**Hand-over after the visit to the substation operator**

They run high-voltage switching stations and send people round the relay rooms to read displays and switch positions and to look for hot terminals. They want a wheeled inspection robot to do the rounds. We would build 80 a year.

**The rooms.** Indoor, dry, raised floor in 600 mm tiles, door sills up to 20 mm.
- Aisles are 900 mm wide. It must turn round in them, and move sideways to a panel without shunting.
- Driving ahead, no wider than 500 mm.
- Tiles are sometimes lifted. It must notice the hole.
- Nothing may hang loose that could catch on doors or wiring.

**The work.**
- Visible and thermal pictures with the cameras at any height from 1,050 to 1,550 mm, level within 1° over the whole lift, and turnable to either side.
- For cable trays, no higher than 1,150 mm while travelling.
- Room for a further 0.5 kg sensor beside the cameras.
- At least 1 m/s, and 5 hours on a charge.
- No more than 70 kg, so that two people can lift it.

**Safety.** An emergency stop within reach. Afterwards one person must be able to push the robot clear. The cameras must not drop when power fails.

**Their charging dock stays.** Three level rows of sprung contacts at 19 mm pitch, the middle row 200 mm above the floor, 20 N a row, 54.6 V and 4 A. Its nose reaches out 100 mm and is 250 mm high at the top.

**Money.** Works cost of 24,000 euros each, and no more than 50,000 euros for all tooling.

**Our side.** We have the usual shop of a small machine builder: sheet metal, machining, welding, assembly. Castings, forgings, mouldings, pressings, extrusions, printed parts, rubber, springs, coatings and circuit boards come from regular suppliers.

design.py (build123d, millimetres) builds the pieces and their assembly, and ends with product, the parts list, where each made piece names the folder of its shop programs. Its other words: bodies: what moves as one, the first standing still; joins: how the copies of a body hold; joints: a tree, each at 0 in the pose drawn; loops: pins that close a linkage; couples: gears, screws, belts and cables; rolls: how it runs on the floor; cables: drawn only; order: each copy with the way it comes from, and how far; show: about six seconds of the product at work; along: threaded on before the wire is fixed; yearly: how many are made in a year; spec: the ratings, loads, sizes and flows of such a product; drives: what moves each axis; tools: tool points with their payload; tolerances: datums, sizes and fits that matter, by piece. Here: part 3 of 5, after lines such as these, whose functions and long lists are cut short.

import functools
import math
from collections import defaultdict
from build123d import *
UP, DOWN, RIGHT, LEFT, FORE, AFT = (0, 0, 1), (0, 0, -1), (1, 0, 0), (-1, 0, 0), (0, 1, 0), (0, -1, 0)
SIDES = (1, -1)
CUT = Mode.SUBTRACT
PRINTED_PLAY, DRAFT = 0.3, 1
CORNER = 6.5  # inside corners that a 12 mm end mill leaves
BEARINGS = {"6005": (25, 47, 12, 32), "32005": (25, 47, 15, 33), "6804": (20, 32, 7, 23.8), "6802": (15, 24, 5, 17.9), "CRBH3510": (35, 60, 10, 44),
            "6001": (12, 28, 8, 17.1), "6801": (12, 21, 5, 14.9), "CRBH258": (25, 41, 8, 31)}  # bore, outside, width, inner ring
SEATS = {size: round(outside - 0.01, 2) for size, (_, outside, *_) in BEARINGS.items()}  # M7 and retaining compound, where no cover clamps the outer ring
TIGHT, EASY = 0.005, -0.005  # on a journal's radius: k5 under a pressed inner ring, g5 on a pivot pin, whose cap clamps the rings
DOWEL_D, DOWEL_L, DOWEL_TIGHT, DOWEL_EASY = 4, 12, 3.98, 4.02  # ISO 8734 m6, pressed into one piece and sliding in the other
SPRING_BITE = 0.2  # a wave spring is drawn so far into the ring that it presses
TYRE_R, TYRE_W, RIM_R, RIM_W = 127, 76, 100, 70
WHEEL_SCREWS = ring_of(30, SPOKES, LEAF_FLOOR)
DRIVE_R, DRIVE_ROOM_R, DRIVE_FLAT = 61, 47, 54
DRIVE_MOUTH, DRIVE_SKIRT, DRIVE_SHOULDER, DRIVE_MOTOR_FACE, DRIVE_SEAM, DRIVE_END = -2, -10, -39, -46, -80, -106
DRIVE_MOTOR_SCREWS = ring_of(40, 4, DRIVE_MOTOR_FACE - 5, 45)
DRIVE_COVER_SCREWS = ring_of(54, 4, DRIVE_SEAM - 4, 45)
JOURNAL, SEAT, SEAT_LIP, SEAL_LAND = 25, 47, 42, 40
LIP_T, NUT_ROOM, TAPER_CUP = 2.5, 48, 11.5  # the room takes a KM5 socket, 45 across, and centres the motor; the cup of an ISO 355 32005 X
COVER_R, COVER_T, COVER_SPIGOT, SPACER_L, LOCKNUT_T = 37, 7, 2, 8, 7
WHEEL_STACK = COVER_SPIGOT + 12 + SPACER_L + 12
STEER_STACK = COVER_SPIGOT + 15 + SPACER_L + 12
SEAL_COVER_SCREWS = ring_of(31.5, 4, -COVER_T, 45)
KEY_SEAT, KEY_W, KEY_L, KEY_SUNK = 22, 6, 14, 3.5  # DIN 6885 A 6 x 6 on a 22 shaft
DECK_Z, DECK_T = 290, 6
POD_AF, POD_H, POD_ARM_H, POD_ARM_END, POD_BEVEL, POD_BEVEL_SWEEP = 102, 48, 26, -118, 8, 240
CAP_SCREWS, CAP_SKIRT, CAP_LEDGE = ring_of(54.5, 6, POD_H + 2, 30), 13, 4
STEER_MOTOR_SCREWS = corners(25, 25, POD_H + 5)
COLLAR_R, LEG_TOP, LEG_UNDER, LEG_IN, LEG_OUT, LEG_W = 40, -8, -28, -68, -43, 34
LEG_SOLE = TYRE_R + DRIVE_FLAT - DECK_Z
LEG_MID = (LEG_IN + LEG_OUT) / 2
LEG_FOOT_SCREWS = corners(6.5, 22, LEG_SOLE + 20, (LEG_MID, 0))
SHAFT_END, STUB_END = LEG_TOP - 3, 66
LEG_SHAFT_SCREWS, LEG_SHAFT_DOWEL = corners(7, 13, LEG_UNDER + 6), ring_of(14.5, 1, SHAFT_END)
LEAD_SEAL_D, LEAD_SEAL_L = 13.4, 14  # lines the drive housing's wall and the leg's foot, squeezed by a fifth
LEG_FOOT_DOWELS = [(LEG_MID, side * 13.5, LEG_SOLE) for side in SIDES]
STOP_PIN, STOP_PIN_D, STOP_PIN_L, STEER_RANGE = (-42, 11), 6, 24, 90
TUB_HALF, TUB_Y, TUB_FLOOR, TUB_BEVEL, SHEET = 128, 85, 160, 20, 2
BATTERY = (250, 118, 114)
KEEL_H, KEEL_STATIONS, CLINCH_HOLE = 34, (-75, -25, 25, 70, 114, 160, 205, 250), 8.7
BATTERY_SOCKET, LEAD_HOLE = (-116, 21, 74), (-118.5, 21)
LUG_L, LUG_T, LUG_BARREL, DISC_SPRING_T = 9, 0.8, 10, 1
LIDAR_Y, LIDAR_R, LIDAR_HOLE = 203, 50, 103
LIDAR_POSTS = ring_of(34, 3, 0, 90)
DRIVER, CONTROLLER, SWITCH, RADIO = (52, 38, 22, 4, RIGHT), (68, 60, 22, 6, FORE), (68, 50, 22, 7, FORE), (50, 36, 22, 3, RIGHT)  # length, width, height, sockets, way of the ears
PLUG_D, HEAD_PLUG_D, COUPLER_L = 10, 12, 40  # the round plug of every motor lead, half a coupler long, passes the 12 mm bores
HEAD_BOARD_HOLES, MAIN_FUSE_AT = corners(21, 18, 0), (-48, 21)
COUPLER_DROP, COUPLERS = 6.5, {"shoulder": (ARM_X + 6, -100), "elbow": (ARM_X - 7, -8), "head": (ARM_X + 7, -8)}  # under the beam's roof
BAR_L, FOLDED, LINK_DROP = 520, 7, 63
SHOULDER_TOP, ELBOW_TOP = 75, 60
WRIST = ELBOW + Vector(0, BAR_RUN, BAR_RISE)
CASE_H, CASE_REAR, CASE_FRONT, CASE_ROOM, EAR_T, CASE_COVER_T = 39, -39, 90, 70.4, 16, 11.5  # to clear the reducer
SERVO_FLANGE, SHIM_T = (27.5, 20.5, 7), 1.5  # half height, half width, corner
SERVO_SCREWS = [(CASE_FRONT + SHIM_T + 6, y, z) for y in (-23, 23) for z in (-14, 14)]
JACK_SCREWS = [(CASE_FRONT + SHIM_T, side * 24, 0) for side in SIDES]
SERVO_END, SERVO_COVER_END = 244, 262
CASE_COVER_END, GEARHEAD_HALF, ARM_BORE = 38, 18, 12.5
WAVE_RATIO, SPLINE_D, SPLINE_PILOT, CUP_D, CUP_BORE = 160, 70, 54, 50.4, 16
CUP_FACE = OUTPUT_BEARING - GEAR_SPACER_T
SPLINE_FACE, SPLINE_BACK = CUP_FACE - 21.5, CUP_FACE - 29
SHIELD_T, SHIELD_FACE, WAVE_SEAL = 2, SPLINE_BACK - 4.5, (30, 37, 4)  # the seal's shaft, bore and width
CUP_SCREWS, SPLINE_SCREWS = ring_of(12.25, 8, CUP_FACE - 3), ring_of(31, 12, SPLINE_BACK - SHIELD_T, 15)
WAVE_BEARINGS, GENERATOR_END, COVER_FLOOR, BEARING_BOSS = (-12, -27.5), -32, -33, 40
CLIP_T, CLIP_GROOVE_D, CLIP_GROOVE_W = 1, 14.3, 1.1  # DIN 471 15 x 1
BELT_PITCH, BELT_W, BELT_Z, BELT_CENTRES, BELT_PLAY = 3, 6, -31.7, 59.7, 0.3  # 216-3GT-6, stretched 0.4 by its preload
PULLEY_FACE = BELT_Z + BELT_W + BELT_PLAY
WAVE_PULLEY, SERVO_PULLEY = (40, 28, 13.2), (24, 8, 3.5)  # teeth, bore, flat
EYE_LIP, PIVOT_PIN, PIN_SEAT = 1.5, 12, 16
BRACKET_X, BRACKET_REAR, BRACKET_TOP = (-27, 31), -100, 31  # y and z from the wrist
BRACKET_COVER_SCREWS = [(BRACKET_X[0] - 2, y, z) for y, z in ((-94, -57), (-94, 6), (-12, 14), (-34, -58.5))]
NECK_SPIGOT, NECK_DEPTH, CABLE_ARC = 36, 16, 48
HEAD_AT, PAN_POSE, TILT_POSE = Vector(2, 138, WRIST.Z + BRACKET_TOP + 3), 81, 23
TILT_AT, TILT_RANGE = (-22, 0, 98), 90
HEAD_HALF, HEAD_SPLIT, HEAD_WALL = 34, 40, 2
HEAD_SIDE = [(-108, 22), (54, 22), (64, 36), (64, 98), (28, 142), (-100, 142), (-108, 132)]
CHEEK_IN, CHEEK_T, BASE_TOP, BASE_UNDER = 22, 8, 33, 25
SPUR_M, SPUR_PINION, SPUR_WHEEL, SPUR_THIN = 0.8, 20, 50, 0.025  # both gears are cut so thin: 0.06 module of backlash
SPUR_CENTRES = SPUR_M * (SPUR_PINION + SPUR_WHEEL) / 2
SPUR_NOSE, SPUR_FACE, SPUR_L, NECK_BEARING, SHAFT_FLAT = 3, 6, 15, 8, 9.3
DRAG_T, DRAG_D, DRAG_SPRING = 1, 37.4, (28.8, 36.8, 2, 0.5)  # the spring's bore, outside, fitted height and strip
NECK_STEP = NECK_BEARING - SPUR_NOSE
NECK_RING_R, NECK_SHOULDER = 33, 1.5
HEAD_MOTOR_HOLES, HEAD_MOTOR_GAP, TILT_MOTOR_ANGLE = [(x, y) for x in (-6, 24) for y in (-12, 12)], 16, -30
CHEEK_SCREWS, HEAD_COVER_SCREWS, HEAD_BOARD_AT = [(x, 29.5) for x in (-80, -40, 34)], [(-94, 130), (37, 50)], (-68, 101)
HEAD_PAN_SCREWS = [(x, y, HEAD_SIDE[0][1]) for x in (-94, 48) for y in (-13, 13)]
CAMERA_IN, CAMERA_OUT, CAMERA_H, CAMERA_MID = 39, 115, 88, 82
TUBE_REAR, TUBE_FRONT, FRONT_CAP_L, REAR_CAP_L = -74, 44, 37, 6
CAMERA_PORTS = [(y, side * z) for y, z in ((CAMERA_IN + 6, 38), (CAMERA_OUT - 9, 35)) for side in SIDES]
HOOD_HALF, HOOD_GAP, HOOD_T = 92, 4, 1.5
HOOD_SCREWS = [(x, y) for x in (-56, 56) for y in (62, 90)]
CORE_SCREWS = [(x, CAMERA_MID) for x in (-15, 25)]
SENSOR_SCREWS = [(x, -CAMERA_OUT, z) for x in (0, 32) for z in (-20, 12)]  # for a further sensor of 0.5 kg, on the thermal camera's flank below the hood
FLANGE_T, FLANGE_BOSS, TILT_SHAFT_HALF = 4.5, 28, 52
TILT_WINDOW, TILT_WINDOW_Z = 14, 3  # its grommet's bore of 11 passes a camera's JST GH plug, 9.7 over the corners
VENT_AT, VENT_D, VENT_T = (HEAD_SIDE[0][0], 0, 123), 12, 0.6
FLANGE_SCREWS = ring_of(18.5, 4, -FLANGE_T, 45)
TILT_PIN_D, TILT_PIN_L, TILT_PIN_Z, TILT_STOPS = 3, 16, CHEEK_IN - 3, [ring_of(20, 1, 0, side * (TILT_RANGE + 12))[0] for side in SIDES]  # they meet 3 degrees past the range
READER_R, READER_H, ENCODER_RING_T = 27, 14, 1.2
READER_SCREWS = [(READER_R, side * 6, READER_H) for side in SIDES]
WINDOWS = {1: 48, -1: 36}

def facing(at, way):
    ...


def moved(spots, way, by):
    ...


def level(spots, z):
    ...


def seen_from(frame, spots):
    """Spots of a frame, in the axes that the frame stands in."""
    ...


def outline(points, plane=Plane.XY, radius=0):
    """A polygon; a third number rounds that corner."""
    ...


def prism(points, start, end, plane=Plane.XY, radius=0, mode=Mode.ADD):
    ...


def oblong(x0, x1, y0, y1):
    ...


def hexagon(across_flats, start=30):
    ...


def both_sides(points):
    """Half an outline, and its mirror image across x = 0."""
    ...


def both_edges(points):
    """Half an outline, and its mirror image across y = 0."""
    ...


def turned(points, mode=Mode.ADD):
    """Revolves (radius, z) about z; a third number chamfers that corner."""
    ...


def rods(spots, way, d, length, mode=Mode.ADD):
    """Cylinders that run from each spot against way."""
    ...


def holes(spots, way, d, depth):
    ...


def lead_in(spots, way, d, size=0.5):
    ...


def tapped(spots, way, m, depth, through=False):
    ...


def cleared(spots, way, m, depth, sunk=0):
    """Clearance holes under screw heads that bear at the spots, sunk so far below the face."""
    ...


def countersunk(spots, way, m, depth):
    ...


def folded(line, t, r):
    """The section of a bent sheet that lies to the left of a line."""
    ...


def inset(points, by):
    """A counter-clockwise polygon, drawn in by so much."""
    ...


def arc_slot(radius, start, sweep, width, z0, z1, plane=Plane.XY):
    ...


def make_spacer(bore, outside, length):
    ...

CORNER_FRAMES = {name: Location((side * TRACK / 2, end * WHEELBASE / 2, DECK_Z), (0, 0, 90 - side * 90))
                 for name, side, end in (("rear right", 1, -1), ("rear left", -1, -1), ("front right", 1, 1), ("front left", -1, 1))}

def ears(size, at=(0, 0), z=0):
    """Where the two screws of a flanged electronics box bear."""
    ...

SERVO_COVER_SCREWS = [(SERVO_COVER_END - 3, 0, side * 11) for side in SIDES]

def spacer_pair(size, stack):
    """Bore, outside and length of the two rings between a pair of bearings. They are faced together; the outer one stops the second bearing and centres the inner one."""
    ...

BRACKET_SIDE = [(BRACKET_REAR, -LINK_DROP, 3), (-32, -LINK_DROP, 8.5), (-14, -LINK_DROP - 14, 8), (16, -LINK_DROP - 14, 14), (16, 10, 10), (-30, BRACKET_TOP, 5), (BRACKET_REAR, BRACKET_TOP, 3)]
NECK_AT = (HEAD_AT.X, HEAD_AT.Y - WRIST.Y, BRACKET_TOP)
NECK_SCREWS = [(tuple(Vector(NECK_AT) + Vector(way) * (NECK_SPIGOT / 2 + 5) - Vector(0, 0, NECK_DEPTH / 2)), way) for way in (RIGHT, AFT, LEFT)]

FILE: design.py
def make_head_bracket():
    """y and z from the wrist pivot."""
    left, right = BRACKET_X
    with BuildPart() as bracket:
        prism(BRACKET_SIDE, left, right, Plane.YZ)
        prism(oblong(BRACKET_REAR + 11, -17, 9 - LINK_DROP, 9), left, right - 6, Plane.YZ, 8.5, CUT)
        prism([(-60, 9 - LINK_DROP), (-27, 9 - LINK_DROP), (-10, -9 - LINK_DROP), (11, -9 - LINK_DROP), (11, 9), (-60, 9)], left, right - EAR_T, Plane.YZ, 8.5, CUT)
        arc_slot(CABLE_ARC, 180 + FOLDED, ELBOW_TOP - FOLDED, 10, right - 6, right, Plane.YZ)  # cable way
        holes([NECK_AT], UP, NECK_SPIGOT, NECK_DEPTH + 0.5)
        lead_in([NECK_AT], UP, NECK_SPIGOT)
        holes([NECK_AT], UP, 16, 24)
        holes([(right, 0, 0), (right, 0, -LINK_DROP)], RIGHT, PIN_SEAT, EAR_T)
        for spot, way in NECK_SCREWS:
            cleared([spot], way, 5, 6, sunk=12)
        tapped(moved(BRACKET_COVER_SCREWS, RIGHT, 2), LEFT, 3, 8)
    return bracket.part


def make_bracket_cover():
    with BuildPart() as cover:
        prism([*BRACKET_SIDE[:5], (3, 17), (BRACKET_REAR, 17, 3)], BRACKET_X[0] - 2, BRACKET_X[0], Plane.YZ)
        cleared(BRACKET_COVER_SCREWS, LEFT, 3, 2)
    return cover.part


# ---------------------------------------------------------------- pan-tilt head

HEAD_FRAME = Location(HEAD_AT, (0, 0, 90 + PAN_POSE))
TILT_FRAME = Location(TILT_AT, (0, -TILT_POSE, 0))
PAN_MOTOR_FRAME = Location((-SPUR_CENTRES, 0, BASE_TOP), (0, 0, 180))
TILT_GEAR_FRAME = Location(Plane((TILT_AT[0], CHEEK_IN, TILT_AT[2]), RIGHT, AFT))
TILT_MOTOR_FRAME = TILT_GEAR_FRAME * Rot(0, 0, TILT_MOTOR_ANGLE) * Pos(SPUR_CENTRES, 0, 0)
PAN_READER_FRAME, TILT_READER_FRAME = Pos(0, 0, BASE_TOP - 2), TILT_GEAR_FRAME * Rot(0, 0, 90)
NECK_TOP, NECK_END = BASE_TOP - 2 + SPUR_L, WRIST.Z + BRACKET_TOP - NECK_DEPTH - HEAD_AT.Z


def make_neck():
    """It is pressed into its bearings first, against a tube on their inner rings, and stays there: the head's pan goes on and comes off over it."""
    flange = HEAD_AT.Z - WRIST.Z - BRACKET_TOP
    with BuildPart() as neck:
        turned([(6.25, -flange - NECK_DEPTH, 1), (NECK_SPIGOT / 2 - 0.02, -flange - NECK_DEPTH, 0.7), (NECK_SPIGOT / 2 - 0.02, NECK_SHOULDER), (19, NECK_SHOULDER),
                (19, NECK_STEP, 0.3), (11.5, NECK_STEP), (11.5, NECK_BEARING, 0.3), (10 + TIGHT, NECK_BEARING), (10 + TIGHT, NECK_TOP, 0.5), (6.25, NECK_TOP, 0.5)])
        prism(oblong(-12, 12, -12, -SHAFT_FLAT), NECK_TOP - 7.7, NECK_TOP - 1.2, mode=CUT)  # the collar above the flat keeps the gear on
        for _, way in NECK_SCREWS:
            tapped([tuple(Vector(way) * NECK_SPIGOT / 2 - Vector(0, 0, flange + NECK_DEPTH / 2))], way, 5, 13, through=True)
    return neck.part


def make_neck_ring():
    """It slips over the neck's spigot, and lies between the neck's shoulder and the bracket."""
    bore, seat = NECK_SPIGOT / 2 + 0.05, NECK_END + NECK_DEPTH
    with BuildPart() as ring:
        turned([(bore, seat, 0.3), (NECK_RING_R, seat, 0.5), (NECK_RING_R, NECK_SHOULDER, 1), (bore, NECK_SHOULDER, 0.3)])
    return ring.part

def make_drag_ring():
    """Its face rubs on the neck or the tilt gear; its collar centres the wave spring."""
    bore, collar, top = 11.65, DRAG_SPRING[0] / 2 - 0.2, SPUR_NOSE - 0.5
    with BuildPart() as ring:
        turned([(bore, 0), (DRAG_D / 2, 0), (DRAG_D / 2, DRAG_T), (collar, DRAG_T), (collar, top, 0.3), (bore, top)])
    return ring.part


def make_neck_spacer():
    return make_spacer(*spacer_pair("6804", BASE_TOP - 2 - NECK_BEARING)[0])


def make_neck_sleeve():
    return make_spacer(*spacer_pair("6804", BASE_TOP - 2 - NECK_BEARING)[1])


def make_head_base():
    seat = SEATS["6804"]
    with BuildPart() as base:
        prism(oblong(-100, 52, -CHEEK_IN, CHEEK_IN), BASE_UNDER, BASE_TOP, radius=3)
        rods([(0, 0, BASE_UNDER)], UP, BEARING_BOSS, BASE_UNDER - NECK_BEARING)
        holes([(0, 0, NECK_BEARING)], DOWN, seat, BASE_TOP - 2 - NECK_BEARING)
        lead_in([(0, 0, NECK_BEARING)], DOWN, seat)
        holes([(0, 0, BASE_TOP)], UP, 28, 2)
        prism(oblong(READER_R - 4.2, READER_R + 4.2, -10.2, 10.2), BASE_TOP - 2, BASE_TOP, radius=3.2, mode=CUT)
        tapped(seen_from(PAN_READER_FRAME, level(READER_SCREWS, 0)), UP, 3, BASE_TOP - 2 - BASE_UNDER, through=True)
        cleared(level(seen_from(PAN_MOTOR_FRAME, level(HEAD_MOTOR_HOLES, 0)), BASE_UNDER + 3), DOWN, 3, 5, sunk=3)
        tapped(level(HEAD_PAN_SCREWS, BASE_UNDER), DOWN, 3, BASE_TOP - BASE_UNDER, through=True)
        for side in SIDES:
            tapped([(x, side * CHEEK_IN, z) for x, z in CHEEK_SCREWS], (0, side, 0), 3, 7)
    return base.part


def cheek_frame(side):
    """x where the head looks, y up; the plate lies from z = 0 to its thickness."""
    return Location(Plane((0, side * (CHEEK_IN + CHEEK_T / 2) + CHEEK_T / 2, 0), RIGHT, AFT))


def make_cheek(side):
    """The tilt bearing goes in from inside, against a lip. The left cheek carries the tilt motor and encoder, the right one the board and the stops."""
    motor = [(x, z, 0) for x, _, z in seen_from(TILT_MOTOR_FRAME, level(HEAD_MOTOR_HOLES, 0))]
    mouth, way = [(TILT_AT[0], TILT_AT[2], CHEEK_T * (side > 0))], (0, 0, side)
    with BuildPart() as cheek:
        prism([(-90, BASE_UNDER + 1), (44, BASE_UNDER + 1), (44, 84), (10, 133), (-99.5, 135.5), (-96, 70)], 0, CHEEK_T, radius=5)
        prism([(-78, 37), (26, 37), (-14, 68), (-82, 68)], 0, CHEEK_T, radius=CORNER, mode=CUT)
        prism(oblong(-86, -46, 77, 116) if side > 0 else oblong(-83, -53, 77, 116), 0, CHEEK_T, radius=CORNER, mode=CUT)
        holes(mouth, way, SEATS["6804"], BEARINGS["6804"][2])
        lead_in(mouth, way, SEATS["6804"], 0.3)
        holes(mouth, way, 28, CHEEK_T)
        cleared(level(CHEEK_SCREWS, 0) + motor * (side > 0), DOWN, 3, CHEEK_T)
        tapped(level(HEAD_COVER_SCREWS, 0) + seen_from(Pos(*HEAD_BOARD_AT), HEAD_BOARD_HOLES) * (side < 0), DOWN, 3, CHEEK_T, through=True)
        if side > 0:
            tapped([(x, z, 0) for x, _, z in seen_from(TILT_READER_FRAME, READER_SCREWS)], DOWN, 3, CHEEK_T, through=True)
        else:
            holes(seen_from(Pos(TILT_AT[0], TILT_AT[2]), TILT_STOPS), DOWN, TILT_PIN_D - 0.02, CHEEK_T)
    return cheek.part


def make_left_cheek():
    return make_cheek(1)


def make_right_cheek():
    return make_cheek(-1)


def flank(module, teeth, backlash, root):
    """Root, pitch and tip of an involute flank, for a tooth that points along x."""
    pitch = module * teeth / 2
    base = pitch * math.cos(math.radians(20))

    def point(r):
        roll = math.acos(min(base / r, 1))
        a = (math.pi * module - 2 * backlash) / (4 * pitch) + math.tan(math.radians(20)) - math.radians(20) - math.tan(roll) + roll
        return r * math.cos(a), r * math.sin(a)

    return [point(r) for r in (root, max(base, root + 0.2 * module), pitch, pitch + module)]


def tooth(module, teeth, backlash, root):
    points = flank(module, teeth, backlash, root)
    with BuildSketch() as sketch:
        with BuildLine():
            for side in SIDES:
                Line(*[(x, side * y) for x, y in points[:2]])
                ThreePointArc(*[(x, side * y) for x, y in points[1:]])
            for x, y in (points[0], points[-1]):
                Line((x, y), (x, -y))
        make_face()
    return sketch.sketch


def spur_teeth(teeth, z0, z1):
    root = SPUR_M * (teeth / 2 - 1.25)
    with BuildSketch(Plane.XY.offset(z0)) as gear:
        Circle(root)
        with PolarLocations(0, teeth):
            add(tooth(SPUR_M, teeth, SPUR_THIN, root - 0.1))
    extrude(gear.sketch, z1 - z0)


def make_head_gear():
    with BuildPart() as gear:
        turned([(11.5, 0, 0.3), (11.5, SPUR_NOSE + 1), (14, SPUR_NOSE + 1), (14, SPUR_L, 0.5), (0, SPUR_L), (0, 0)])
        spur_teeth(SPUR_WHEEL, SPUR_NOSE, SPUR_NOSE + SPUR_FACE)
        turned([(0, 0), (10.32, 0), (10.02, 0.3), (10.02, SPUR_L - 0.3), (10.32, SPUR_L), (0, SPUR_L)], CUT)
        tapped([(14, 0, SPUR_L - 3)], RIGHT, 3, 5, through=True)
    return gear.part


def make_head_pinion():
    with BuildPart() as pinion:
        turned([(0, 1), (6.5, 1), (6.5, 15, 0.3), (0, 15)])
        spur_teeth(SPUR_PINION, 0, 9)
        holes([(0, 0, 0)], DOWN, 6.02, 15)
        tapped([(6.5, 0, 12)], RIGHT, 3, 5, through=True)
    return pinion.part


def make_tilt_shaft():
    """z to the head's right."""
    gear_end, end, journal = SPUR_L - CHEEK_IN, TILT_SHAFT_HALF, 10 + TIGHT
    with BuildPart() as shaft:
        turned([(6, -end, 1), (journal, -end, 0.5), (journal, gear_end), (11.5, gear_end, 0.3), (11.5, CHEEK_IN, 0.3), (journal, CHEEK_IN), (journal, end, 0.5), (6, end, 1)])
        for z0, z1 in ((1.5 - end, 8 - end), (gear_end - 7, gear_end), (end - 8, end - 1.5)):  # the collar at each end keeps a camera on if its set screw slackens
            prism(oblong(-12, -SHAFT_FLAT, -12, 12), z0, z1, mode=CUT)
        holes([(-12, 0, TILT_WINDOW_Z)], LEFT, TILT_WINDOW, 12)
        holes([(12, 0, TILT_PIN_Z)], RIGHT, TILT_PIN_D - 0.02, 12)
    return shaft.part


def make_tilt_flange():
    """z outward from the camera tube's inner side."""
    nose, end = CHEEK_IN + 7 - CAMERA_IN, TILT_SHAFT_HALF - CAMERA_IN
    with BuildPart() as flange:
        turned([(10.02, nose, 0.3), (11.5, nose, 0.3), (11.5, -FLANGE_T), (24, -FLANGE_T, 0.5), (24, 0, 0.3), (FLANGE_BOSS / 2, 0), (FLANGE_BOSS / 2, end, 0.5), (10.02, end, 0.3)])
        countersunk(FLANGE_SCREWS, DOWN, 3, FLANGE_T)
        tapped([(-FLANGE_BOSS / 2, 0, end - 4)], LEFT, 3, 5, through=True)
    return flange.part


@functools.cache
def head_body(wall=0):
    side, half, bevel = inset(HEAD_SIDE, wall), HEAD_HALF - wall, 5 - 0.6 * wall
    with BuildPart() as body:
        loft([outline(inset(side, k), Plane.XZ.offset(y)) for y, k in ((-half, bevel), (bevel - half, 0), (half - bevel, 0), (half, bevel))], ruled=True)
    return body.part


def shaft_gap(play, z0):
    """The slot by which the cover passes the tilt shaft."""
    return [(TILT_AT[0] + 12.5 + play, z0), (TILT_AT[0] + 12.5 + play, TILT_AT[2]), (TILT_AT[0] - 12.5 - play, TILT_AT[2]), (TILT_AT[0] - 12.5 - play, z0)]


def make_head_cover():
    with BuildPart() as cover:
        add(head_body())
        add(head_body(HEAD_WALL), mode=CUT)
        for side in SIDES:
            spots = [(x, side * HEAD_HALF, z) for x, z in HEAD_COVER_SCREWS]
            rods(spots, (0, side, 0), 9, HEAD_HALF - CHEEK_IN - CHEEK_T)
            countersunk(spots, (0, side, 0), 3, 5)
        prism(oblong(-120, 80, -40, 40), 0, HEAD_SPLIT + 0.15, mode=CUT)
        prism(shaft_gap(0.15, 0), -40, 40, Plane.XZ, mode=CUT)
        holes([(TILT_AT[0], 40, TILT_AT[2])], FORE, 25.3, 80)
        holes([VENT_AT], LEFT, VENT_D + 2, VENT_T)
        holes([VENT_AT], LEFT, VENT_D / 2, HEAD_WALL)
    return cover.part


def make_head_pan():
    floor = HEAD_SIDE[0][1]
    with BuildPart() as pan:
        add(head_body())
        loft([outline(oblong(-x, x, -y, y), Plane.XY.offset(z), 7) for x, y, z in ((34, 27, 2.5), (43, 28.5, floor))])
        add(head_body(HEAD_WALL), mode=CUT)
        loft([outline(oblong(-x, x, -y, y), Plane.XY.offset(z), 5) for x, y, z in ((33, 25, 4.5), (41, 26.5, floor + HEAD_WALL + 0.5))], mode=CUT)
        prism([(-120, 0), (80, 0), (80, HEAD_SPLIT - 0.15), *shaft_gap(-0.15, HEAD_SPLIT - 0.15), (-120, HEAD_SPLIT - 0.15)], -40, 40, Plane.XZ, mode=Mode.INTERSECT)
        holes([(TILT_AT[0], 40, TILT_AT[2] + 1)], FORE, 27, 80)
        holes([(0, 0, 2.5)], DOWN, BEARING_BOSS, 3)
        rods(HEAD_PAN_SCREWS, DOWN, 8, BASE_UNDER - floor)
        cleared(HEAD_PAN_SCREWS, DOWN, 3, BASE_UNDER - floor)
    return pan.part


def camera_section(side):
    """The outside of a camera housing, as y and z, and the room in its tube."""
    top = CAMERA_H / 2
    outer = both_edges([(CAMERA_IN, top, 4), (CAMERA_OUT, top, 16)])
    room = both_edges([(CAMERA_IN + 5, top - 13, 2), (CAMERA_IN + 12, top - 12, 2), (CAMERA_IN + 13, top - 3, 2), (CAMERA_OUT - 16, top - 3, 2),
                       (CAMERA_OUT - 14, top - 14, 2), (CAMERA_OUT - 3, top - 16, 2)])
    return [[(side * y, z, r) for y, z, r in points] for points in (outer, room)]


def ports(side, x):
    return [(x, side * y, z) for y, z in CAMERA_PORTS]


def flange_frame(side):
    return Location(Plane((0, side * CAMERA_IN, 0), RIGHT, (0, side, 0)))


def make_camera_tube(side):
    outer, room = camera_section(side)
    with BuildPart() as tube:
        prism(outer, TUBE_REAR, TUBE_FRONT, Plane.YZ)
        prism(room, TUBE_REAR, TUBE_FRONT, Plane.YZ, mode=CUT)
        tapped(ports(side, TUBE_FRONT), RIGHT, 3, 9)
        holes([(0, side * CAMERA_IN, 0)], (0, -side, 0), FLANGE_BOSS + 0.2, 5)
        tapped(seen_from(flange_frame(side), level(FLANGE_SCREWS, 0)), (0, -side, 0), 3, 5, through=True)
        cleared(hood_spots(side, -1, CAMERA_H / 2), UP, 3, 3)
        cleared([(x, side * y, -CAMERA_H / 2) for x, y in CORE_SCREWS], DOWN, 3, 3)
        if side < 0:
            tapped(SENSOR_SCREWS, AFT, 3, 5, through=True)
    return tube.part


def make_zoom_tube():
    return make_camera_tube(1)


def make_thermal_tube():
    return make_camera_tube(-1)


def hood_spots(side, end, z):
    """The hood's screws at the front (1) or the rear (-1) of a camera housing."""
    return [(x, side * y, z) for x, y in HOOD_SCREWS if x * end > 0]


def make_front_cap(side):
    face, top = TUBE_FRONT + FRONT_CAP_L, CAMERA_H / 2
    outer, room = camera_section(side)
    with BuildPart() as cap:
        prism(outer, TUBE_FRONT, face, Plane.YZ)
        prism(room, TUBE_FRONT, face - 5, Plane.YZ, mode=CUT)
        rods(hood_spots(side, 1, top), UP, 9, 8)
        holes(hood_spots(side, 1, top), UP, 4, 6)
        holes([(face, side * CAMERA_MID, 0)], RIGHT, WINDOWS[side] + 0.6, 2.5)
        holes([(face, side * CAMERA_MID, 0)], RIGHT, WINDOWS[side] - 6, 5)
        cleared(ports(side, face - 4), RIGHT, 3, FRONT_CAP_L, sunk=4)
    return cap.part


def make_zoom_cap():
    return make_front_cap(1)


def make_thermal_cap():
    return make_front_cap(-1)


def make_rear_cap(side):
    """Three lips centre it in the tube; the hood's rear screws hold it by its tongue."""
    roof, inner, outer = CAMERA_H / 2 - 3, CAMERA_IN + 5 + PRINTED_PLAY, CAMERA_OUT - 3 - PRINTED_PLAY
    with BuildPart() as cap:
        prism(camera_section(side)[0], TUBE_REAR - REAR_CAP_L, TUBE_REAR, Plane.YZ)
        for y0, y1, z0, z1, reach in ((56, 96, roof - 6, roof, 24), (56, 96, PRINTED_PLAY - roof, 3 - roof, 6), (inner, inner + 2.5, -24, 24, 6), (outer - 2.5, outer, -22, 22, 6)):
            prism(oblong(side * y0, side * y1, z0, z1), TUBE_REAR, TUBE_REAR + reach, Plane.YZ, 1)
        holes(hood_spots(side, -1, roof), UP, 4, 6)
    return cap.part


def make_zoom_back():
    return make_rear_cap(1)


def make_thermal_back():
    return make_rear_cap(-1)


def make_hood():
    top, out = CAMERA_H / 2 + HOOD_GAP, CAMERA_OUT + 2
    with BuildPart() as hood:
        prism(folded([(CAMERA_IN, top), (out, top), (out, top - 28)], HOOD_T, 18), -HOOD_HALF, HOOD_HALF, Plane.YZ)
        prism(both_sides([(HOOD_HALF, top - 28, 9), (HOOD_HALF, top + 5)]), -out - 5, 0, Plane.XZ, mode=Mode.INTERSECT)
        cleared([(x, y, top) for x, y in HOOD_SCREWS], DOWN, 3, HOOD_T)
    return hood.part


# ---------------------------------------------------------------- bought parts

def make_screw(standard, m, length):
    head, high, key = {"ISO4762": {3: (5.5, 3, 2.5), 4: (7, 4, 3), 5: (8.5, 5, 4), 6: (10, 6, 5)}, "ISO4026": {3: (3, 0, 1.5)},
                       "ISO7380": {3: (5.7, 1.65, 2), 4: (7.6, 2.2, 2.5), 5: (9.5, 2.75, 3), 6: (10.5, 3.3, 4)},
                       "ISO10642": {3: (6.72, 0, 2), 4: (8.96, 0, 2.5), 5: (11.2, 0, 3)}}[standard][m]
    top = {"ISO4762": [(m / 2, 0), (head / 2, 0), (head / 2, high, m / 10)], "ISO4026": [(m / 2, 0)], "ISO10642": [(m / 2, (m - head) / 2), (head / 2, 0)],
           "ISO7380": [(m / 2, 0), (head / 2, 0), (head / 2, 0.2 * high), (0.39 * head, 0.68 * high), (0.26 * head, high)]}[standard]
    with BuildPart() as screw:
        turned([(0, -length), (m / 2, -length, 0.1 * m), *top, (0, high)])
        prism(hexagon(key), high - 0.45 * m, high, mode=CUT)
    return screw.part


def make_ring(bore, outside, length, z=0):
    with BuildPart() as ring:
        turned(oblong(bore / 2, outside / 2, z, z + length))
    return ring.part


def make_inner_ring(size):
    bore, _, width, ring = BEARINGS[size]
    return make_spacer(bore, ring, width)


def make_outer_ring(size):
    _, outside, width, ring = BEARINGS[size]
    with BuildPart() as outer:
        turned([(ring / 2 + 0.1, 0.3), (outside / 2 - 2.5, 0.3), (outside / 2 - 2.5, 0), (outside / 2, 0, 0.3), (outside / 2, width, 0.3),
                (outside / 2 - 2.5, width), (outside / 2 - 2.5, width - 0.3), (ring / 2 + 0.1, width - 0.3)])
    return outer.part


def make_taper_cone():
    """With its rollers and cage, which stand out of the cup."""
    bore, _, width, ring = BEARINGS["32005"]
    with BuildPart() as cone:
        turned([(bore / 2, 0, 0.3), (18.5, 0), (18.5, 1.5), (21.6, 1.5), (21.6, width - TAPER_CUP), (18.6, width - 1), (ring / 2, width - 1), (ring / 2, width), (bore / 2, width, 0.3)])
    return cone.part


def make_taper_cup():
    _, outside, width, _ = BEARINGS["32005"]
    with BuildPart() as cup:
        turned([(21.65, width - TAPER_CUP), (outside / 2, width - TAPER_CUP, 0.3), (outside / 2, width, 0.3), (18.65, width), (18.65, width - 1)])
    return cup.part


def make_locknut():  # DIN 981 KM5
    with BuildPart() as nut:
        turned([(JOURNAL / 2, 0), (14.3, 0), (19, 1.5), (19, LOCKNUT_T, 0.5), (JOURNAL / 2, LOCKNUT_T)])
        with PolarLocations(19, 4):
            Box(4, 5, 3 * LOCKNUT_T, mode=CUT)
    return nut.part


def make_circlip():  # DIN 471 15 x 1
    with BuildPart() as clip:
        with BuildSketch():
            with Locations((-0.4, 0)):
                Circle(9)
            with Locations((8.4, 0)):
                RectangleRounded(4, 8, 1.2)
                Rectangle(6, 1, mode=CUT)
            Circle(CLIP_GROOVE_D / 2, mode=CUT)
            with Locations((8.6, 2.2), (8.6, -2.2)):
                Circle(0.85, mode=CUT)
        extrude(amount=CLIP_T)
    return clip.part


def make_wave_spring(bore, outside, fitted, strip):
    """One turn with three waves and a gap; it stands on z = 0."""
    rise = fitted + SPRING_BITE - strip
    levels = {angle: rise * (1 - math.cos(math.radians(3 * angle + 90))) / 2 for angle in (2, *range(15, 360, 15), 358)}
    with BuildPart() as spring:
        loft([outline(oblong(bore / 2, outside / 2, z, z + strip), Plane.XZ.rotated((0, 0, angle))) for angle, z in levels.items()], ruled=True)
    return spring.part


def make_cable_lug():
    """Its tongue lies under z = 0, and its barrel is bent down."""
    with BuildPart() as lug:
        prism(both_edges([(-4, 4, 3.9), (4, 4), (LUG_L + 2.5, 2.3)]), -LUG_T, 0)
        rods([(LUG_L, 0, 0)], UP, 4, LUG_BARREL)
        holes([(0, 0, 0)], UP, 4.3, LUG_T)
    return lug.part


def make_key():
    with BuildPart() as key:
        with BuildSketch(Plane.YZ.offset(KEY_SEAT / 2 - KEY_SUNK)):
            SlotOverall(KEY_L, KEY_W, rotation=90)
        extrude(amount=KEY_W)
    return key.part


def make_post(m, length):
    """A hexagonal standoff: its stud points down from z = 0."""
    with BuildPart() as post:
        prism(hexagon(2 * m - 1), 0, length)
        rods([(0, 0, 0)], UP, m, 2 * m - 2)
        holes([(0, 0, length)], UP, m, min(length - 1, 10))
    return post.part


def make_nut(thread, across_flats):
    with BuildPart() as nut:
        prism(hexagon(across_flats), 0, 3)
        holes([(0, 0, 0)], DOWN, thread, 3)
    return nut.part


def make_clinch_nut():
    with BuildPart() as nut:
        turned([(3, -0.9), (CLINCH_HOLE / 2, -0.9), (CLINCH_HOLE / 2, 0), (5.5, 0), (5.5, 4), (3, 4)])
    return nut.part


def make_dowel(d, length):
    with BuildPart() as dowel:
        turned([(0, 0), (d / 2, 0, 0.5), (d / 2, length, 0.5), (0, length)])
    return dowel.part


def make_grommet(hole, wall):
    r = hole / 2
    with BuildPart() as grommet:
        turned([(r - 1.5, -wall, 0.5), (r + 0.2, -wall, 0.5), (r + 0.2, 0), (r + 1.5, 0), (r + 1.5, 1.6, 0.5), (r - 1.5, 1.6, 0.5)])
    return grommet.part


def make_lead_seal():
    half = LEAD_SEAL_L / 2
    with BuildPart() as seal:
        turned([(3, -half), (LEAD_SEAL_D / 2, -half, 1), (LEAD_SEAL_D / 2, half, 1), (3, half)])
    return seal.part


def make_bumper():
    with BuildPart() as bumper:
        turned([(0, 0), (0, -5), (8.4, -5), (10, 0)])
    return bumper.part


def make_block(length, width, height):
    with BuildPart() as block:
        prism(oblong(-length / 2, length / 2, -width / 2, width / 2), 0, height, radius=3)
    return block.part


def make_battery():
    """Its handle and its socket, with two poles and the CAN pins, lie in wells at the left end, behind the door."""
    (x, y, z), end = BATTERY_SOCKET, -BATTERY[0] / 2
    with BuildPart() as battery:
        add(make_block(*BATTERY))
        prism(oblong(x - 20, x + 13, y - 16, y + 16), z - 8, BATTERY[2], radius=3, mode=CUT)
        prism(oblong(x - 8, x + 4, y - 8, y + 8), z - 8, z, radius=2)
        prism(oblong(end, end + 24, -42, 42), 16, 60, mode=CUT)
        prism(oblong(end, end + 6, -42, 42), 42, 60)
    return battery.part


def sockets(size, at=(0, 0), z=0):
    """The tops of the keyed sockets in a row on an electronics box; an oblong one takes one wide plug or two small ones."""
    length, _, height, count, _ = size
    return [(at[0] + (length - 14) * (k / (count - 1) - 0.5), at[1], z + height + 4) for k in range(count)]


def make_box(size):
    """A flanged electronics box with cooling ribs. A driver's last socket is the round one of its motor."""
    length, width, height, count, _ = size
    ear_x, ear_y, _ = (max(v + 3.5, 7) for v in ears(size)[0])
    with BuildPart() as box:
        prism(oblong(-length / 2, length / 2, -width / 2, width / 2), 0, height, radius=2)
        prism(oblong(-ear_x, ear_x, -ear_y, ear_y), 0, 2, radius=2)
        with Locations(*[(0, side * y, height) for side in SIDES for y in range(13, int(width / 2) - 2, 7)]):
            Box(length - 8, 3, 6, mode=CUT)
        for k, (x, _, top) in enumerate(sockets(size), 1):
            if size == DRIVER and k == count:
                rods([(x, 0, top)], UP, PLUG_D, top - height)
            else:
                prism([(x - 4, -8), (x + 4, -8), (x + 4, 6), (x + 2, 8), (x - 4, 8)], height, top)
        cleared(ears(size), UP, 3, 2)
    return box.part


def make_coupler(d, coding):
    """A mated pair of round plugs along y, hanging in its clip. Its keyway lies so many degrees off the underside."""
    with BuildPart() as coupler:
        rods([(0, COUPLER_L / 2, 0)], FORE, d, COUPLER_L)
        prism(oblong(-d / 2 - 1, d / 2 + 1, -10, 10), -2, COUPLER_DROP)
        prism(oblong(-0.8, 0.8, -COUPLER_L / 2, COUPLER_L / 2), -d, 0.8 - d / 2, Plane.XY.rotated((0, coding, 0)), mode=CUT)
    return coupler.part


def make_range_sensor():
    with BuildPart() as sensor:
        turned([(0, -12), (7.5, -12, 1), (7.5, -SHEET), (4.3, -SHEET), (4.3, -0.5, 0.3), (0, -0.5)])
    return sensor.part


def make_steering_motor():
    with BuildPart() as case:
        prism(oblong(-31, 31, -31, 31), 0, 5, radius=6)
        turned([(0, -2), (NUT_ROOM / 2 - 0.03, -2, 0.5), (NUT_ROOM / 2 - 0.03, 2), (29, 2), (29, 20), (28, 20), (28, 34), (24, 34), (24, 42, 1), (0, 42)])
        holes([(0, 0, 42)], UP, 34, 44)
        cleared(level(STEER_MOTOR_SCREWS, 5), UP, 4, 5)
    return case.part


def make_steering_output():
    depth = STUB_END - POD_H + 1
    with BuildPart() as output:
        turned([(KEY_SEAT / 2, 0, 0.5), (16.95, 0), (16.95, 42), (6, 42, 2), (6, depth), (KEY_SEAT / 2, depth)])
        prism(oblong(0, 13.8, -KEY_W / 2, KEY_W / 2), 0, depth, mode=CUT)
    return output.part


def make_wheel_motor():
    """Planetary stage, flat motor, brake and encoder."""
    with BuildPart() as case:
        turned([(14.5, 2), (NUT_ROOM / 2 - 0.03, 2, 0.5), (NUT_ROOM / 2 - 0.03, 0), (45, 0), (45, -5), (31, -5), (31, -20), (34, -20), (34, -38, 1), (27, -38), (27, -49, 1),
                (17, -49), (17, -55, 1), (0, -55), (0, -14), (12, -14), (12, -6), (10, -6), (10, 0), (14.5, 0)])
        cleared(level(DRIVE_MOTOR_SCREWS, -5), DOWN, 4, 5)
    return case.part


def make_wheel_output():
    with BuildPart() as output:
        turned([(0, -13.95), (11.9, -13.95), (11.9, -6.05), (9.95, -6.05), (9.95, 0), (6.99, 0), (6.99, 24, 0.7), (0, 24)])
        prism(oblong(0, 9, -2.48, 2.48), 3, 22)
    return output.part


def make_servo():
    """Right-angle gearhead, flange, motor, brake and encoder, along x of the gear case."""
    half, face, (high, wide, corner) = GEARHEAD_HALF, CASE_FRONT + SHIM_T, SERVO_FLANGE
    with BuildPart() as case:
        prism(both_edges([(BELT_CENTRES - half, half, 9), (face, half)]), -half, half)
        for d, x0, x1 in ((40, face, 190), (38, 190, 222), (35, 222, SERVO_END)):
            rods([(x1, 0, 0)], RIGHT, d, x1 - x0)
        prism(oblong(-high, high, -wide, wide), face, face + 6, Plane.YZ, corner)
        cleared(SERVO_SCREWS, RIGHT, 4, 6)
        tapped(JACK_SCREWS, LEFT, 3, 6, through=True)
        holes([(BELT_CENTRES, 0, -half)], DOWN, 12, 30)
        holes([(SERVO_END, y, z) for _, y, z in SERVO_COVER_SCREWS], RIGHT, 3, 7)
    return case.part


def make_servo_output():
    _, d, flat = SERVO_PULLEY
    with BuildPart() as output:
        turned([(0, BELT_Z - 0.5), (d / 2, BELT_Z - 0.5, 0.5), (d / 2, BELT_Z + BELT_W + 1), (5.95, BELT_Z + BELT_W + 1), (5.95, 29.9 - GEARHEAD_HALF), (0, 29.9 - GEARHEAD_HALF)])
        prism(oblong(flat, d, -d, d), BELT_Z - 1, BELT_Z + BELT_W + 1, mode=CUT)
    return output.part


def make_circular_spline():
    bore, pilot = CUP_D / 2 + 0.1, SPLINE_PILOT / 2 - 0.01
    with BuildPart() as spline:
        turned([(bore, SPLINE_BACK), (SPLINE_D / 2, SPLINE_BACK, 0.4), (SPLINE_D / 2, SPLINE_FACE, 0.4), (pilot, SPLINE_FACE), (pilot, SPLINE_FACE + 3, 0.4), (bore, SPLINE_FACE + 3)])
        cleared(level(SPLINE_SCREWS, SPLINE_BACK), DOWN, 3, SPLINE_FACE - SPLINE_BACK)
    return spline.part


def make_flexspline():
    r, boss = CUP_D / 2, CUP_SCREWS[0][2]
    with BuildPart() as cup:
        turned([(CUP_BORE / 2, CUP_FACE, 0.3), (16.6, CUP_FACE), (16.6, CUP_FACE - 1), (r, CUP_FACE - 1, 0.5), (r, SPLINE_BACK + 0.5), (r - 0.7, SPLINE_BACK + 0.5), (r - 0.7, CUP_FACE - 1.7),
                (16.6, CUP_FACE - 1.7), (16.6, boss), (CUP_BORE / 2, boss)])
        cleared(CUP_SCREWS, DOWN, 5, CUP_FACE - boss)
    return cup.part


def make_wave_generator():
    """Cam and flexible bearing, drawn round, on a hollow shaft with a ground land for the seal and a bearing seat at each end."""
    (_, seat, flat), pocket, width, (near, far) = WAVE_PULLEY, SEATS["6802"], BEARINGS["6802"][2], WAVE_BEARINGS
    cam, back, land, waist = CUP_D / 2 - 0.75, SPLINE_BACK + 0.5, WAVE_SEAL[0] / 2, pocket / 2 - 1.5
    with BuildPart() as generator:
        turned([(pocket / 2, GENERATOR_END, 0.3), (seat / 2, GENERATOR_END, 0.5), (seat / 2, PULLEY_FACE), (land, PULLEY_FACE, 0.3), (land, back), (cam, back, 0.3), (cam, SPLINE_FACE + 0.5, 0.3),
                (14.5, SPLINE_FACE + 0.5), (14.5, near + width), (pocket / 2, near + width, 0.3), (pocket / 2, near), (waist, near), (waist, far + width), (pocket / 2, far + width)])
        prism(oblong(flat, seat, -seat, seat), GENERATOR_END, PULLEY_FACE, mode=CUT)
    return generator.part


def pulley_radius(size):
    """Over the teeth, which lie 0.38 under the belt's pitch line."""
    return size[0] * BELT_PITCH / (2 * math.pi) - 0.38


def make_pulley(size, flange=0):
    (_, bore, flat), r, low, high = size, pulley_radius(size), BELT_Z - BELT_PLAY, PULLEY_FACE
    with BuildPart() as pulley:
        turned(oblong(0, r, low, high))
        if flange:
            rods([(0, 0, low), (0, 0, high + 0.7)], UP, 2 * (r + flange), 0.7)
        with BuildSketch():
            Circle(bore / 2 + 0.015)
            with Locations((flat + 0.015, 0)):
                Rectangle(bore, bore, align=(Align.MIN, Align.CENTER), mode=CUT)
        extrude(amount=COVER_FLOOR, mode=CUT)
    return pulley.part


def make_belt():
    """Its back; the teeth lie in the pulleys."""
    large, small = pulley_radius(WAVE_PULLEY), pulley_radius(SERVO_PULLEY)
    lean = math.asin((large - small) / BELT_CENTRES)
    with BuildPart() as belt:
        with BuildSketch(Plane.XY.offset(BELT_Z)):
            for back, mode in ((1.2, Mode.ADD), (0, CUT)):
                with BuildLine():
                    arcs = [ThreePointArc((x + r * math.sin(lean), r * math.cos(lean)), (x + way * r, 0), (x + r * math.sin(lean), -r * math.cos(lean)))
                            for x, r, way in ((0, large + back, -1), (BELT_CENTRES, small + back, 1))]
                    for end in (0, 1):
                        Line(*[arc @ end for arc in arcs])
                make_face(mode=mode)
        extrude(amount=BELT_W)
    return belt.part


def make_head_motor():
    with BuildPart() as case:
        prism(oblong(-12, 30, -16, 16), HEAD_MOTOR_GAP, HEAD_MOTOR_GAP + 22, radius=3)
        prism(oblong(-14, 14, HEAD_MOTOR_GAP - 3, HEAD_MOTOR_GAP + 25), 30, 58, Plane.YZ, 3)
        holes(level(HEAD_MOTOR_HOLES, HEAD_MOTOR_GAP), DOWN, 3, 9)
        holes([(0, 0, HEAD_MOTOR_GAP)], DOWN, 10, 12)
    return case.part


def make_head_output():
    with BuildPart() as output:
        turned([(0, 1.5), (3, 1.5, 0.3), (3, HEAD_MOTOR_GAP), (4.95, HEAD_MOTOR_GAP), (4.95, HEAD_MOTOR_GAP + 11.9), (0, HEAD_MOTOR_GAP + 11.9)])
        prism(oblong(2.5, 4, -4, 4), 1, HEAD_MOTOR_GAP - 0.5, mode=CUT)
    return output.part


def make_encoder_reader():
    """Reaches over the teeth to the magnet ring on a head gear's face."""
    with BuildPart() as reader:
        prism(oblong(READER_R - 4, READER_R + 4, -10, 10), 0, READER_H, radius=3)
        prism(oblong(15, READER_R, -5, 5), SPUR_NOSE + SPUR_FACE + ENCODER_RING_T + 0.3, READER_H)
        cleared(READER_SCREWS, UP, 3, READER_H)
    return reader.part


def make_slip_ring():
    with BuildPart() as case:
        turned([(0, -20), (6.22, -20, 0.5), (6.22, 0), (9, 0), (9, 2), (3, 2), (3, -2), (4.5, -2), (4.5, -8), (0, -8)])
    return case.part


def make_slip_rotor():
    with BuildPart() as rotor:
        turned([(0, -7.95), (4.4, -7.95), (4.4, -2.05), (2.95, -2.05), (2.95, 4), (0, 4)])
    return rotor.part


def make_camera(side):
    lens = WINDOWS[side] / 2 - 4
    with BuildPart() as core:
        prism(oblong(-22, 22, -24, 24), -30 if side > 0 else -8, TUBE_FRONT - 2, Plane.YZ, 3)
        prism(oblong(-22, 32, -8, 8), -CAMERA_H / 2 + 3, -20)
        rods([(TUBE_FRONT + FRONT_CAP_L - 7, 0, 0)], RIGHT, 2 * lens, FRONT_CAP_L)
        holes([(x, 0, 3 - CAMERA_H / 2) for x, _ in CORE_SCREWS], DOWN, 3, 8)
    return core.part


def make_disc(d, length):
    with BuildPart() as disc:
        turned(oblong(0, d / 2, 0, length))
    return disc.part


def make_lidar_base():
    with BuildPart() as base:
        turned([(0, 0), (LIDAR_R, 0, 1), (LIDAR_R, 24, 1), (0, 24)])
        holes(LIDAR_POSTS, DOWN, 4, 8)
    return base.part


def make_lidar_window():
    with BuildPart() as window:
        turned([(0, 24), (LIDAR_R - 1, 24), (LIDAR_R - 1.5, 66), (0, 66)])
    return window.part


def make_lidar_cap():
    with BuildPart() as cap:
        revolve(outline([(0, 66), (LIDAR_R, 66), (LIDAR_R, 83, 6), (0, 85)], Plane.XZ), Axis.Z)
        with Locations((0, 0, 82)), PolarLocations(LIDAR_R, 48):
            Box(5, 2, 20, mode=CUT)
    return cap.part


def make_antenna():
    with BuildPart() as antenna:
        revolve(outline([(0, 13), (6, 13), (6, 2), (10, 2), (10, 111), (10.6, 111), (10.6, 124, 2), (0, 124)], Plane.XZ), Axis.Z)
    return antenna.part


def make_antenna_socket():
    with BuildPart() as socket:
        turned([(0, -16), (6, -16), (6, 0), (9, 0), (9, 2), (6, 2), (6, 12, 0.5), (0, 12)])
    return socket.part


def make_button(thread, bezel, high):
    with BuildPart() as body:
        turned([(0, -32), (thread / 2 - 1.5, -32), (thread / 2 - 1.5, -14), (thread / 2, -14), (thread / 2, 0), (bezel / 2, 0), (bezel / 2, high, 1), (0, high)])
    return body.part

def make_knob(d, z, high):
    with BuildPart() as knob:
        revolve(outline([(0, z), (d / 2, z, high / 5), (d / 2, z + 0.75 * high, high / 3), (0, z + high)], Plane.XZ), Axis.Z)
    return knob.part


def make_microphone():
    with BuildPart() as microphone:
        revolve(outline([(0, -5.5), (3, -5.5), (3, 0), (22, 0), (22, 15, 7), (0, 18)], Plane.XZ), Axis.Z)
    return microphone.part


def make_sonar():
    with BuildPart() as sonar:
        turned([(0, -22), (6.15, -22), (6.15, 0), (8, 0), (8, 2, 1), (0, 2)])
    return sonar.part


# ---------------------------------------------------------------- where each copy goes, and in what order

# Screws, set screws and locknuts go in with medium threadlocker, and the gears run in grease.
# The screws of the drive covers, pod caps and both shells go in dry and have a nylon patch: threadlocker cracks ABS.
places, bodies, joins, order = defaultdict(list), defaultdict(list), [], []
SCREW_KINDS = {"Screw": "ISO4762", "Button screw": "ISO7380", "Flush screw": "ISO10642", "Set screw": "ISO4026"}


class Bench:
    """A sub-assembly: its pieces are placed in its own frame, and go on in the order in which they are put."""

    def __init__(self, name, frame=Location(), body="chassis"):
        self.name, self.frame, self.body, self.steps = name, frame, body, []

    def point(self, spot):
        return [round(v, 3) for v in (self.frame * Pos(*spot)).position]

    def way(self, way):
        return [round(a - b, 5) for a, b in zip((self.frame * Pos(*way)).position, self.frame.position)]

    def place(self, piece, at=Location(), body=None):
        places[piece].append(self.frame * at)
        bodies[body or self.body].append(copy := f"{piece}-{len(places[piece])}")
        return copy

    def step(self, copies, way=None, travel=120):
        self.steps.append({"put": copies, **({"from": self.way(way), "travel": travel} if way else {})})

    def put(self, piece, at=Location(), way=None, body=None, travel=120, **joined):
        copy = self.place(piece, at, body)
        self.step([copy], way, travel)
        joins.extend([copy, other, kind] for kind, others in joined.items() for other in ([others] if isinstance(others, str) else others))
        return copy

    def each(self, piece, spots, way, body=None, travel=60, turn=None, **joined):
        """Several copies along one way."""
        copies = [self.place(piece, facing(spot, turn or way), body) for spot in spots]
        self.step(copies, way, travel)
        joins.extend([copy, other, kind] for kind, other in joined.items() for copy in copies)
        return copies

    def unit(self, parts, way=None, travel=120):
        """The parts of one bought unit, as (piece, place, body)."""
        copies = [self.place(*part) for part in parts]
        self.step(copies, way, travel)
        return copies

    def bearing(self, size, at, way, outer_body, inner_body, pressed_in=None):
        outer, inner = self.unit([(f"Bearing {size} outer", at, outer_body), (f"Bearing {size} inner", at, inner_body)], way)
        joins.extend([[outer, pressed_in, "press"]] if pressed_in else [])
        return inner

    def dowels(self, spots, way, pressed_in, body=None):
        """Half of each stands out of the face."""
        self.each("Dowel", moved(spots, way, -DOWEL_L / 2), way, body, press=pressed_in)

    def fit(self, other, way=None, travel=150):
        order.append({"group": other.name, "steps": other.steps})
        self.step(["@" + other.name], way, travel)


joints, drives, couples, loops, cables = [], [], [], [], []


def hinge(name, on, moves, bench, at, axis, span=None):
    joints.append({"name": name, "type": "hinge", "on": on, "moves": moves, "at": bench.point(at), "axis": bench.way(axis), **({"range": span} if span else {})})


def bearing_stack(bench, mouth, sizes, fixed, turning):
    """Two bearings, their spacers and the seal cover, which clamps the outer rings in their H7 seat. mouth's z points into the housing. Gives the inner rings."""
    out = tuple(mouth.position - (mouth * Pos(0, 0, 1)).position)
    spacer = COVER_SPIGOT + BEARINGS[sizes[0]][2]
    far = bench.bearing(sizes[1], mouth * Pos(0, 0, spacer + SPACER_L), out, fixed, turning)
    bench.put("Outer spacer", mouth * Pos(0, 0, spacer), out, fixed)
    bench.put("Inner spacer", mouth * Pos(0, 0, spacer), out, turning)
    near = bench.bearing(sizes[0], mouth * Pos(0, 0, COVER_SPIGOT), out, fixed, turning)
    if sizes[0] == "32005":
        bench.put("Cup spacer", mouth * Pos(0, 0, COVER_SPIGOT), out, fixed)
    cover = bench.put("Seal cover", mouth, out, fixed)
    bench.put("Shaft seal", mouth * Pos(0, 0, -COVER_T), out, fixed, press=cover)
    bench.each("Flush screw M4x16", seen_from(mouth, SEAL_COVER_SCREWS), out, fixed)
    return [near, far]


AXLE = Location(Plane((0, 0, TYRE_R - DECK_Z), FORE, RIGHT))
wheels = []


def wheel_module(corner):
    frame, leg, wheel = CORNER_FRAMES[corner], f"{corner} leg", f"{corner} wheel"
    drive = Bench(f"{corner} drive", frame * AXLE, leg)
    drive.dowels([(y, DRIVE_FLAT, x) for x, y, _ in LEG_FOOT_DOWELS], FORE, drive.put("Drive housing"))
    mouth = Pos(0, 0, DRIVE_MOUTH) * Rot(180, 0, 0)
    drive.put("Hub", way=UP, body=wheel, press=bearing_stack(drive, mouth, ("6005", "6005"), leg, wheel))
    drive.put("Locknut", mouth * Pos(0, 0, WHEEL_STACK), DOWN, wheel)
    face = Pos(0, 0, DRIVE_MOTOR_FACE)
    wheel_motor = drive.unit([("Wheel motor", face, leg), ("Wheel motor shaft", face, wheel)], DOWN)
    drive.each("Screw M4x12", DRIVE_MOTOR_SCREWS, DOWN)
    drive.put("Drive cover", Rot(0, 0, -90), DOWN)  # its gate mark faces the floor
    drive.each("Screw M4x12", DRIVE_COVER_SCREWS, DOWN)

    shod = Bench(wheel, frame * AXLE, wheel)
    tyre = shod.put("Tyre")
    shod.put("Rim", way=UP, glue=tyre)

    sleeve = Bench(f"{corner} sleeve", frame)
    sleeve.put("Steering housing")
    rings = bearing_stack(sleeve, Location(), ("32005", "6005"), "chassis", leg)

    pod = Bench(f"{corner} module", frame)  # shaft and drive go on the leg first, while its screws lie open
    strut = pod.put("Leg", body=leg)
    pod.put("Stop pin", Pos(*STOP_PIN, LEG_TOP - STOP_PIN_L / 2), UP, leg, press=strut)
    pod.dowels(LEG_SHAFT_DOWEL, UP, strut, leg)
    pod.put("Lead seal", Pos(LEG_MID, 0, LEG_SOLE), DOWN, leg, press=strut)  # slit, and laid round the motor's lead behind its plug
    shaft = pod.put("Steering shaft", way=UP, body=leg, press=rings)
    pod.each("Screw M5x16", LEG_SHAFT_SCREWS, DOWN, leg)
    pod.fit(drive, DOWN)
    pod.each("Screw M5x30", LEG_FOOT_SCREWS, UP, leg)
    pod.fit(sleeve, UP)
    pod.put("Locknut", Pos(0, 0, STEER_STACK), UP, leg)
    pod.put("Key", Pos(0, 0, STUB_END - 9), RIGHT, leg, press=shaft)
    top = Pos(0, 0, POD_H)
    steering_motor = pod.unit([("Steering motor", top, "chassis"), ("Steering motor output", top, leg)], UP)
    pod.each("Screw M4x12", STEER_MOTOR_SCREWS, UP)
    pod.fit(shod, RIGHT)
    pod.each("Screw M6x16", seen_from(AXLE, WHEEL_SCREWS), RIGHT, wheel)
    pod.put("Pod cap", top, UP)
    pod.each("Button screw M3x10", CAP_SCREWS, UP)

    hinge(f"{corner} steering", "chassis", leg, pod, (0, 0, 0), UP, [-STEER_RANGE, STEER_RANGE])
    joints.append({"name": wheel, "type": "hinge", "on": leg, "moves": wheel, "at": drive.point((0, 0, 0)), "axis": list(LEFT)})
    drives.append({"joint": f"{corner} steering", "by": steering_motor, "rated": 10, "peak": 25, "speed": 90})
    drives.append({"joint": wheel, "by": wheel_motor, "rated": 8, "peak": 18, "speed": 540, "brake": True})
    wheels.append([wheel, tyre])
    return pod
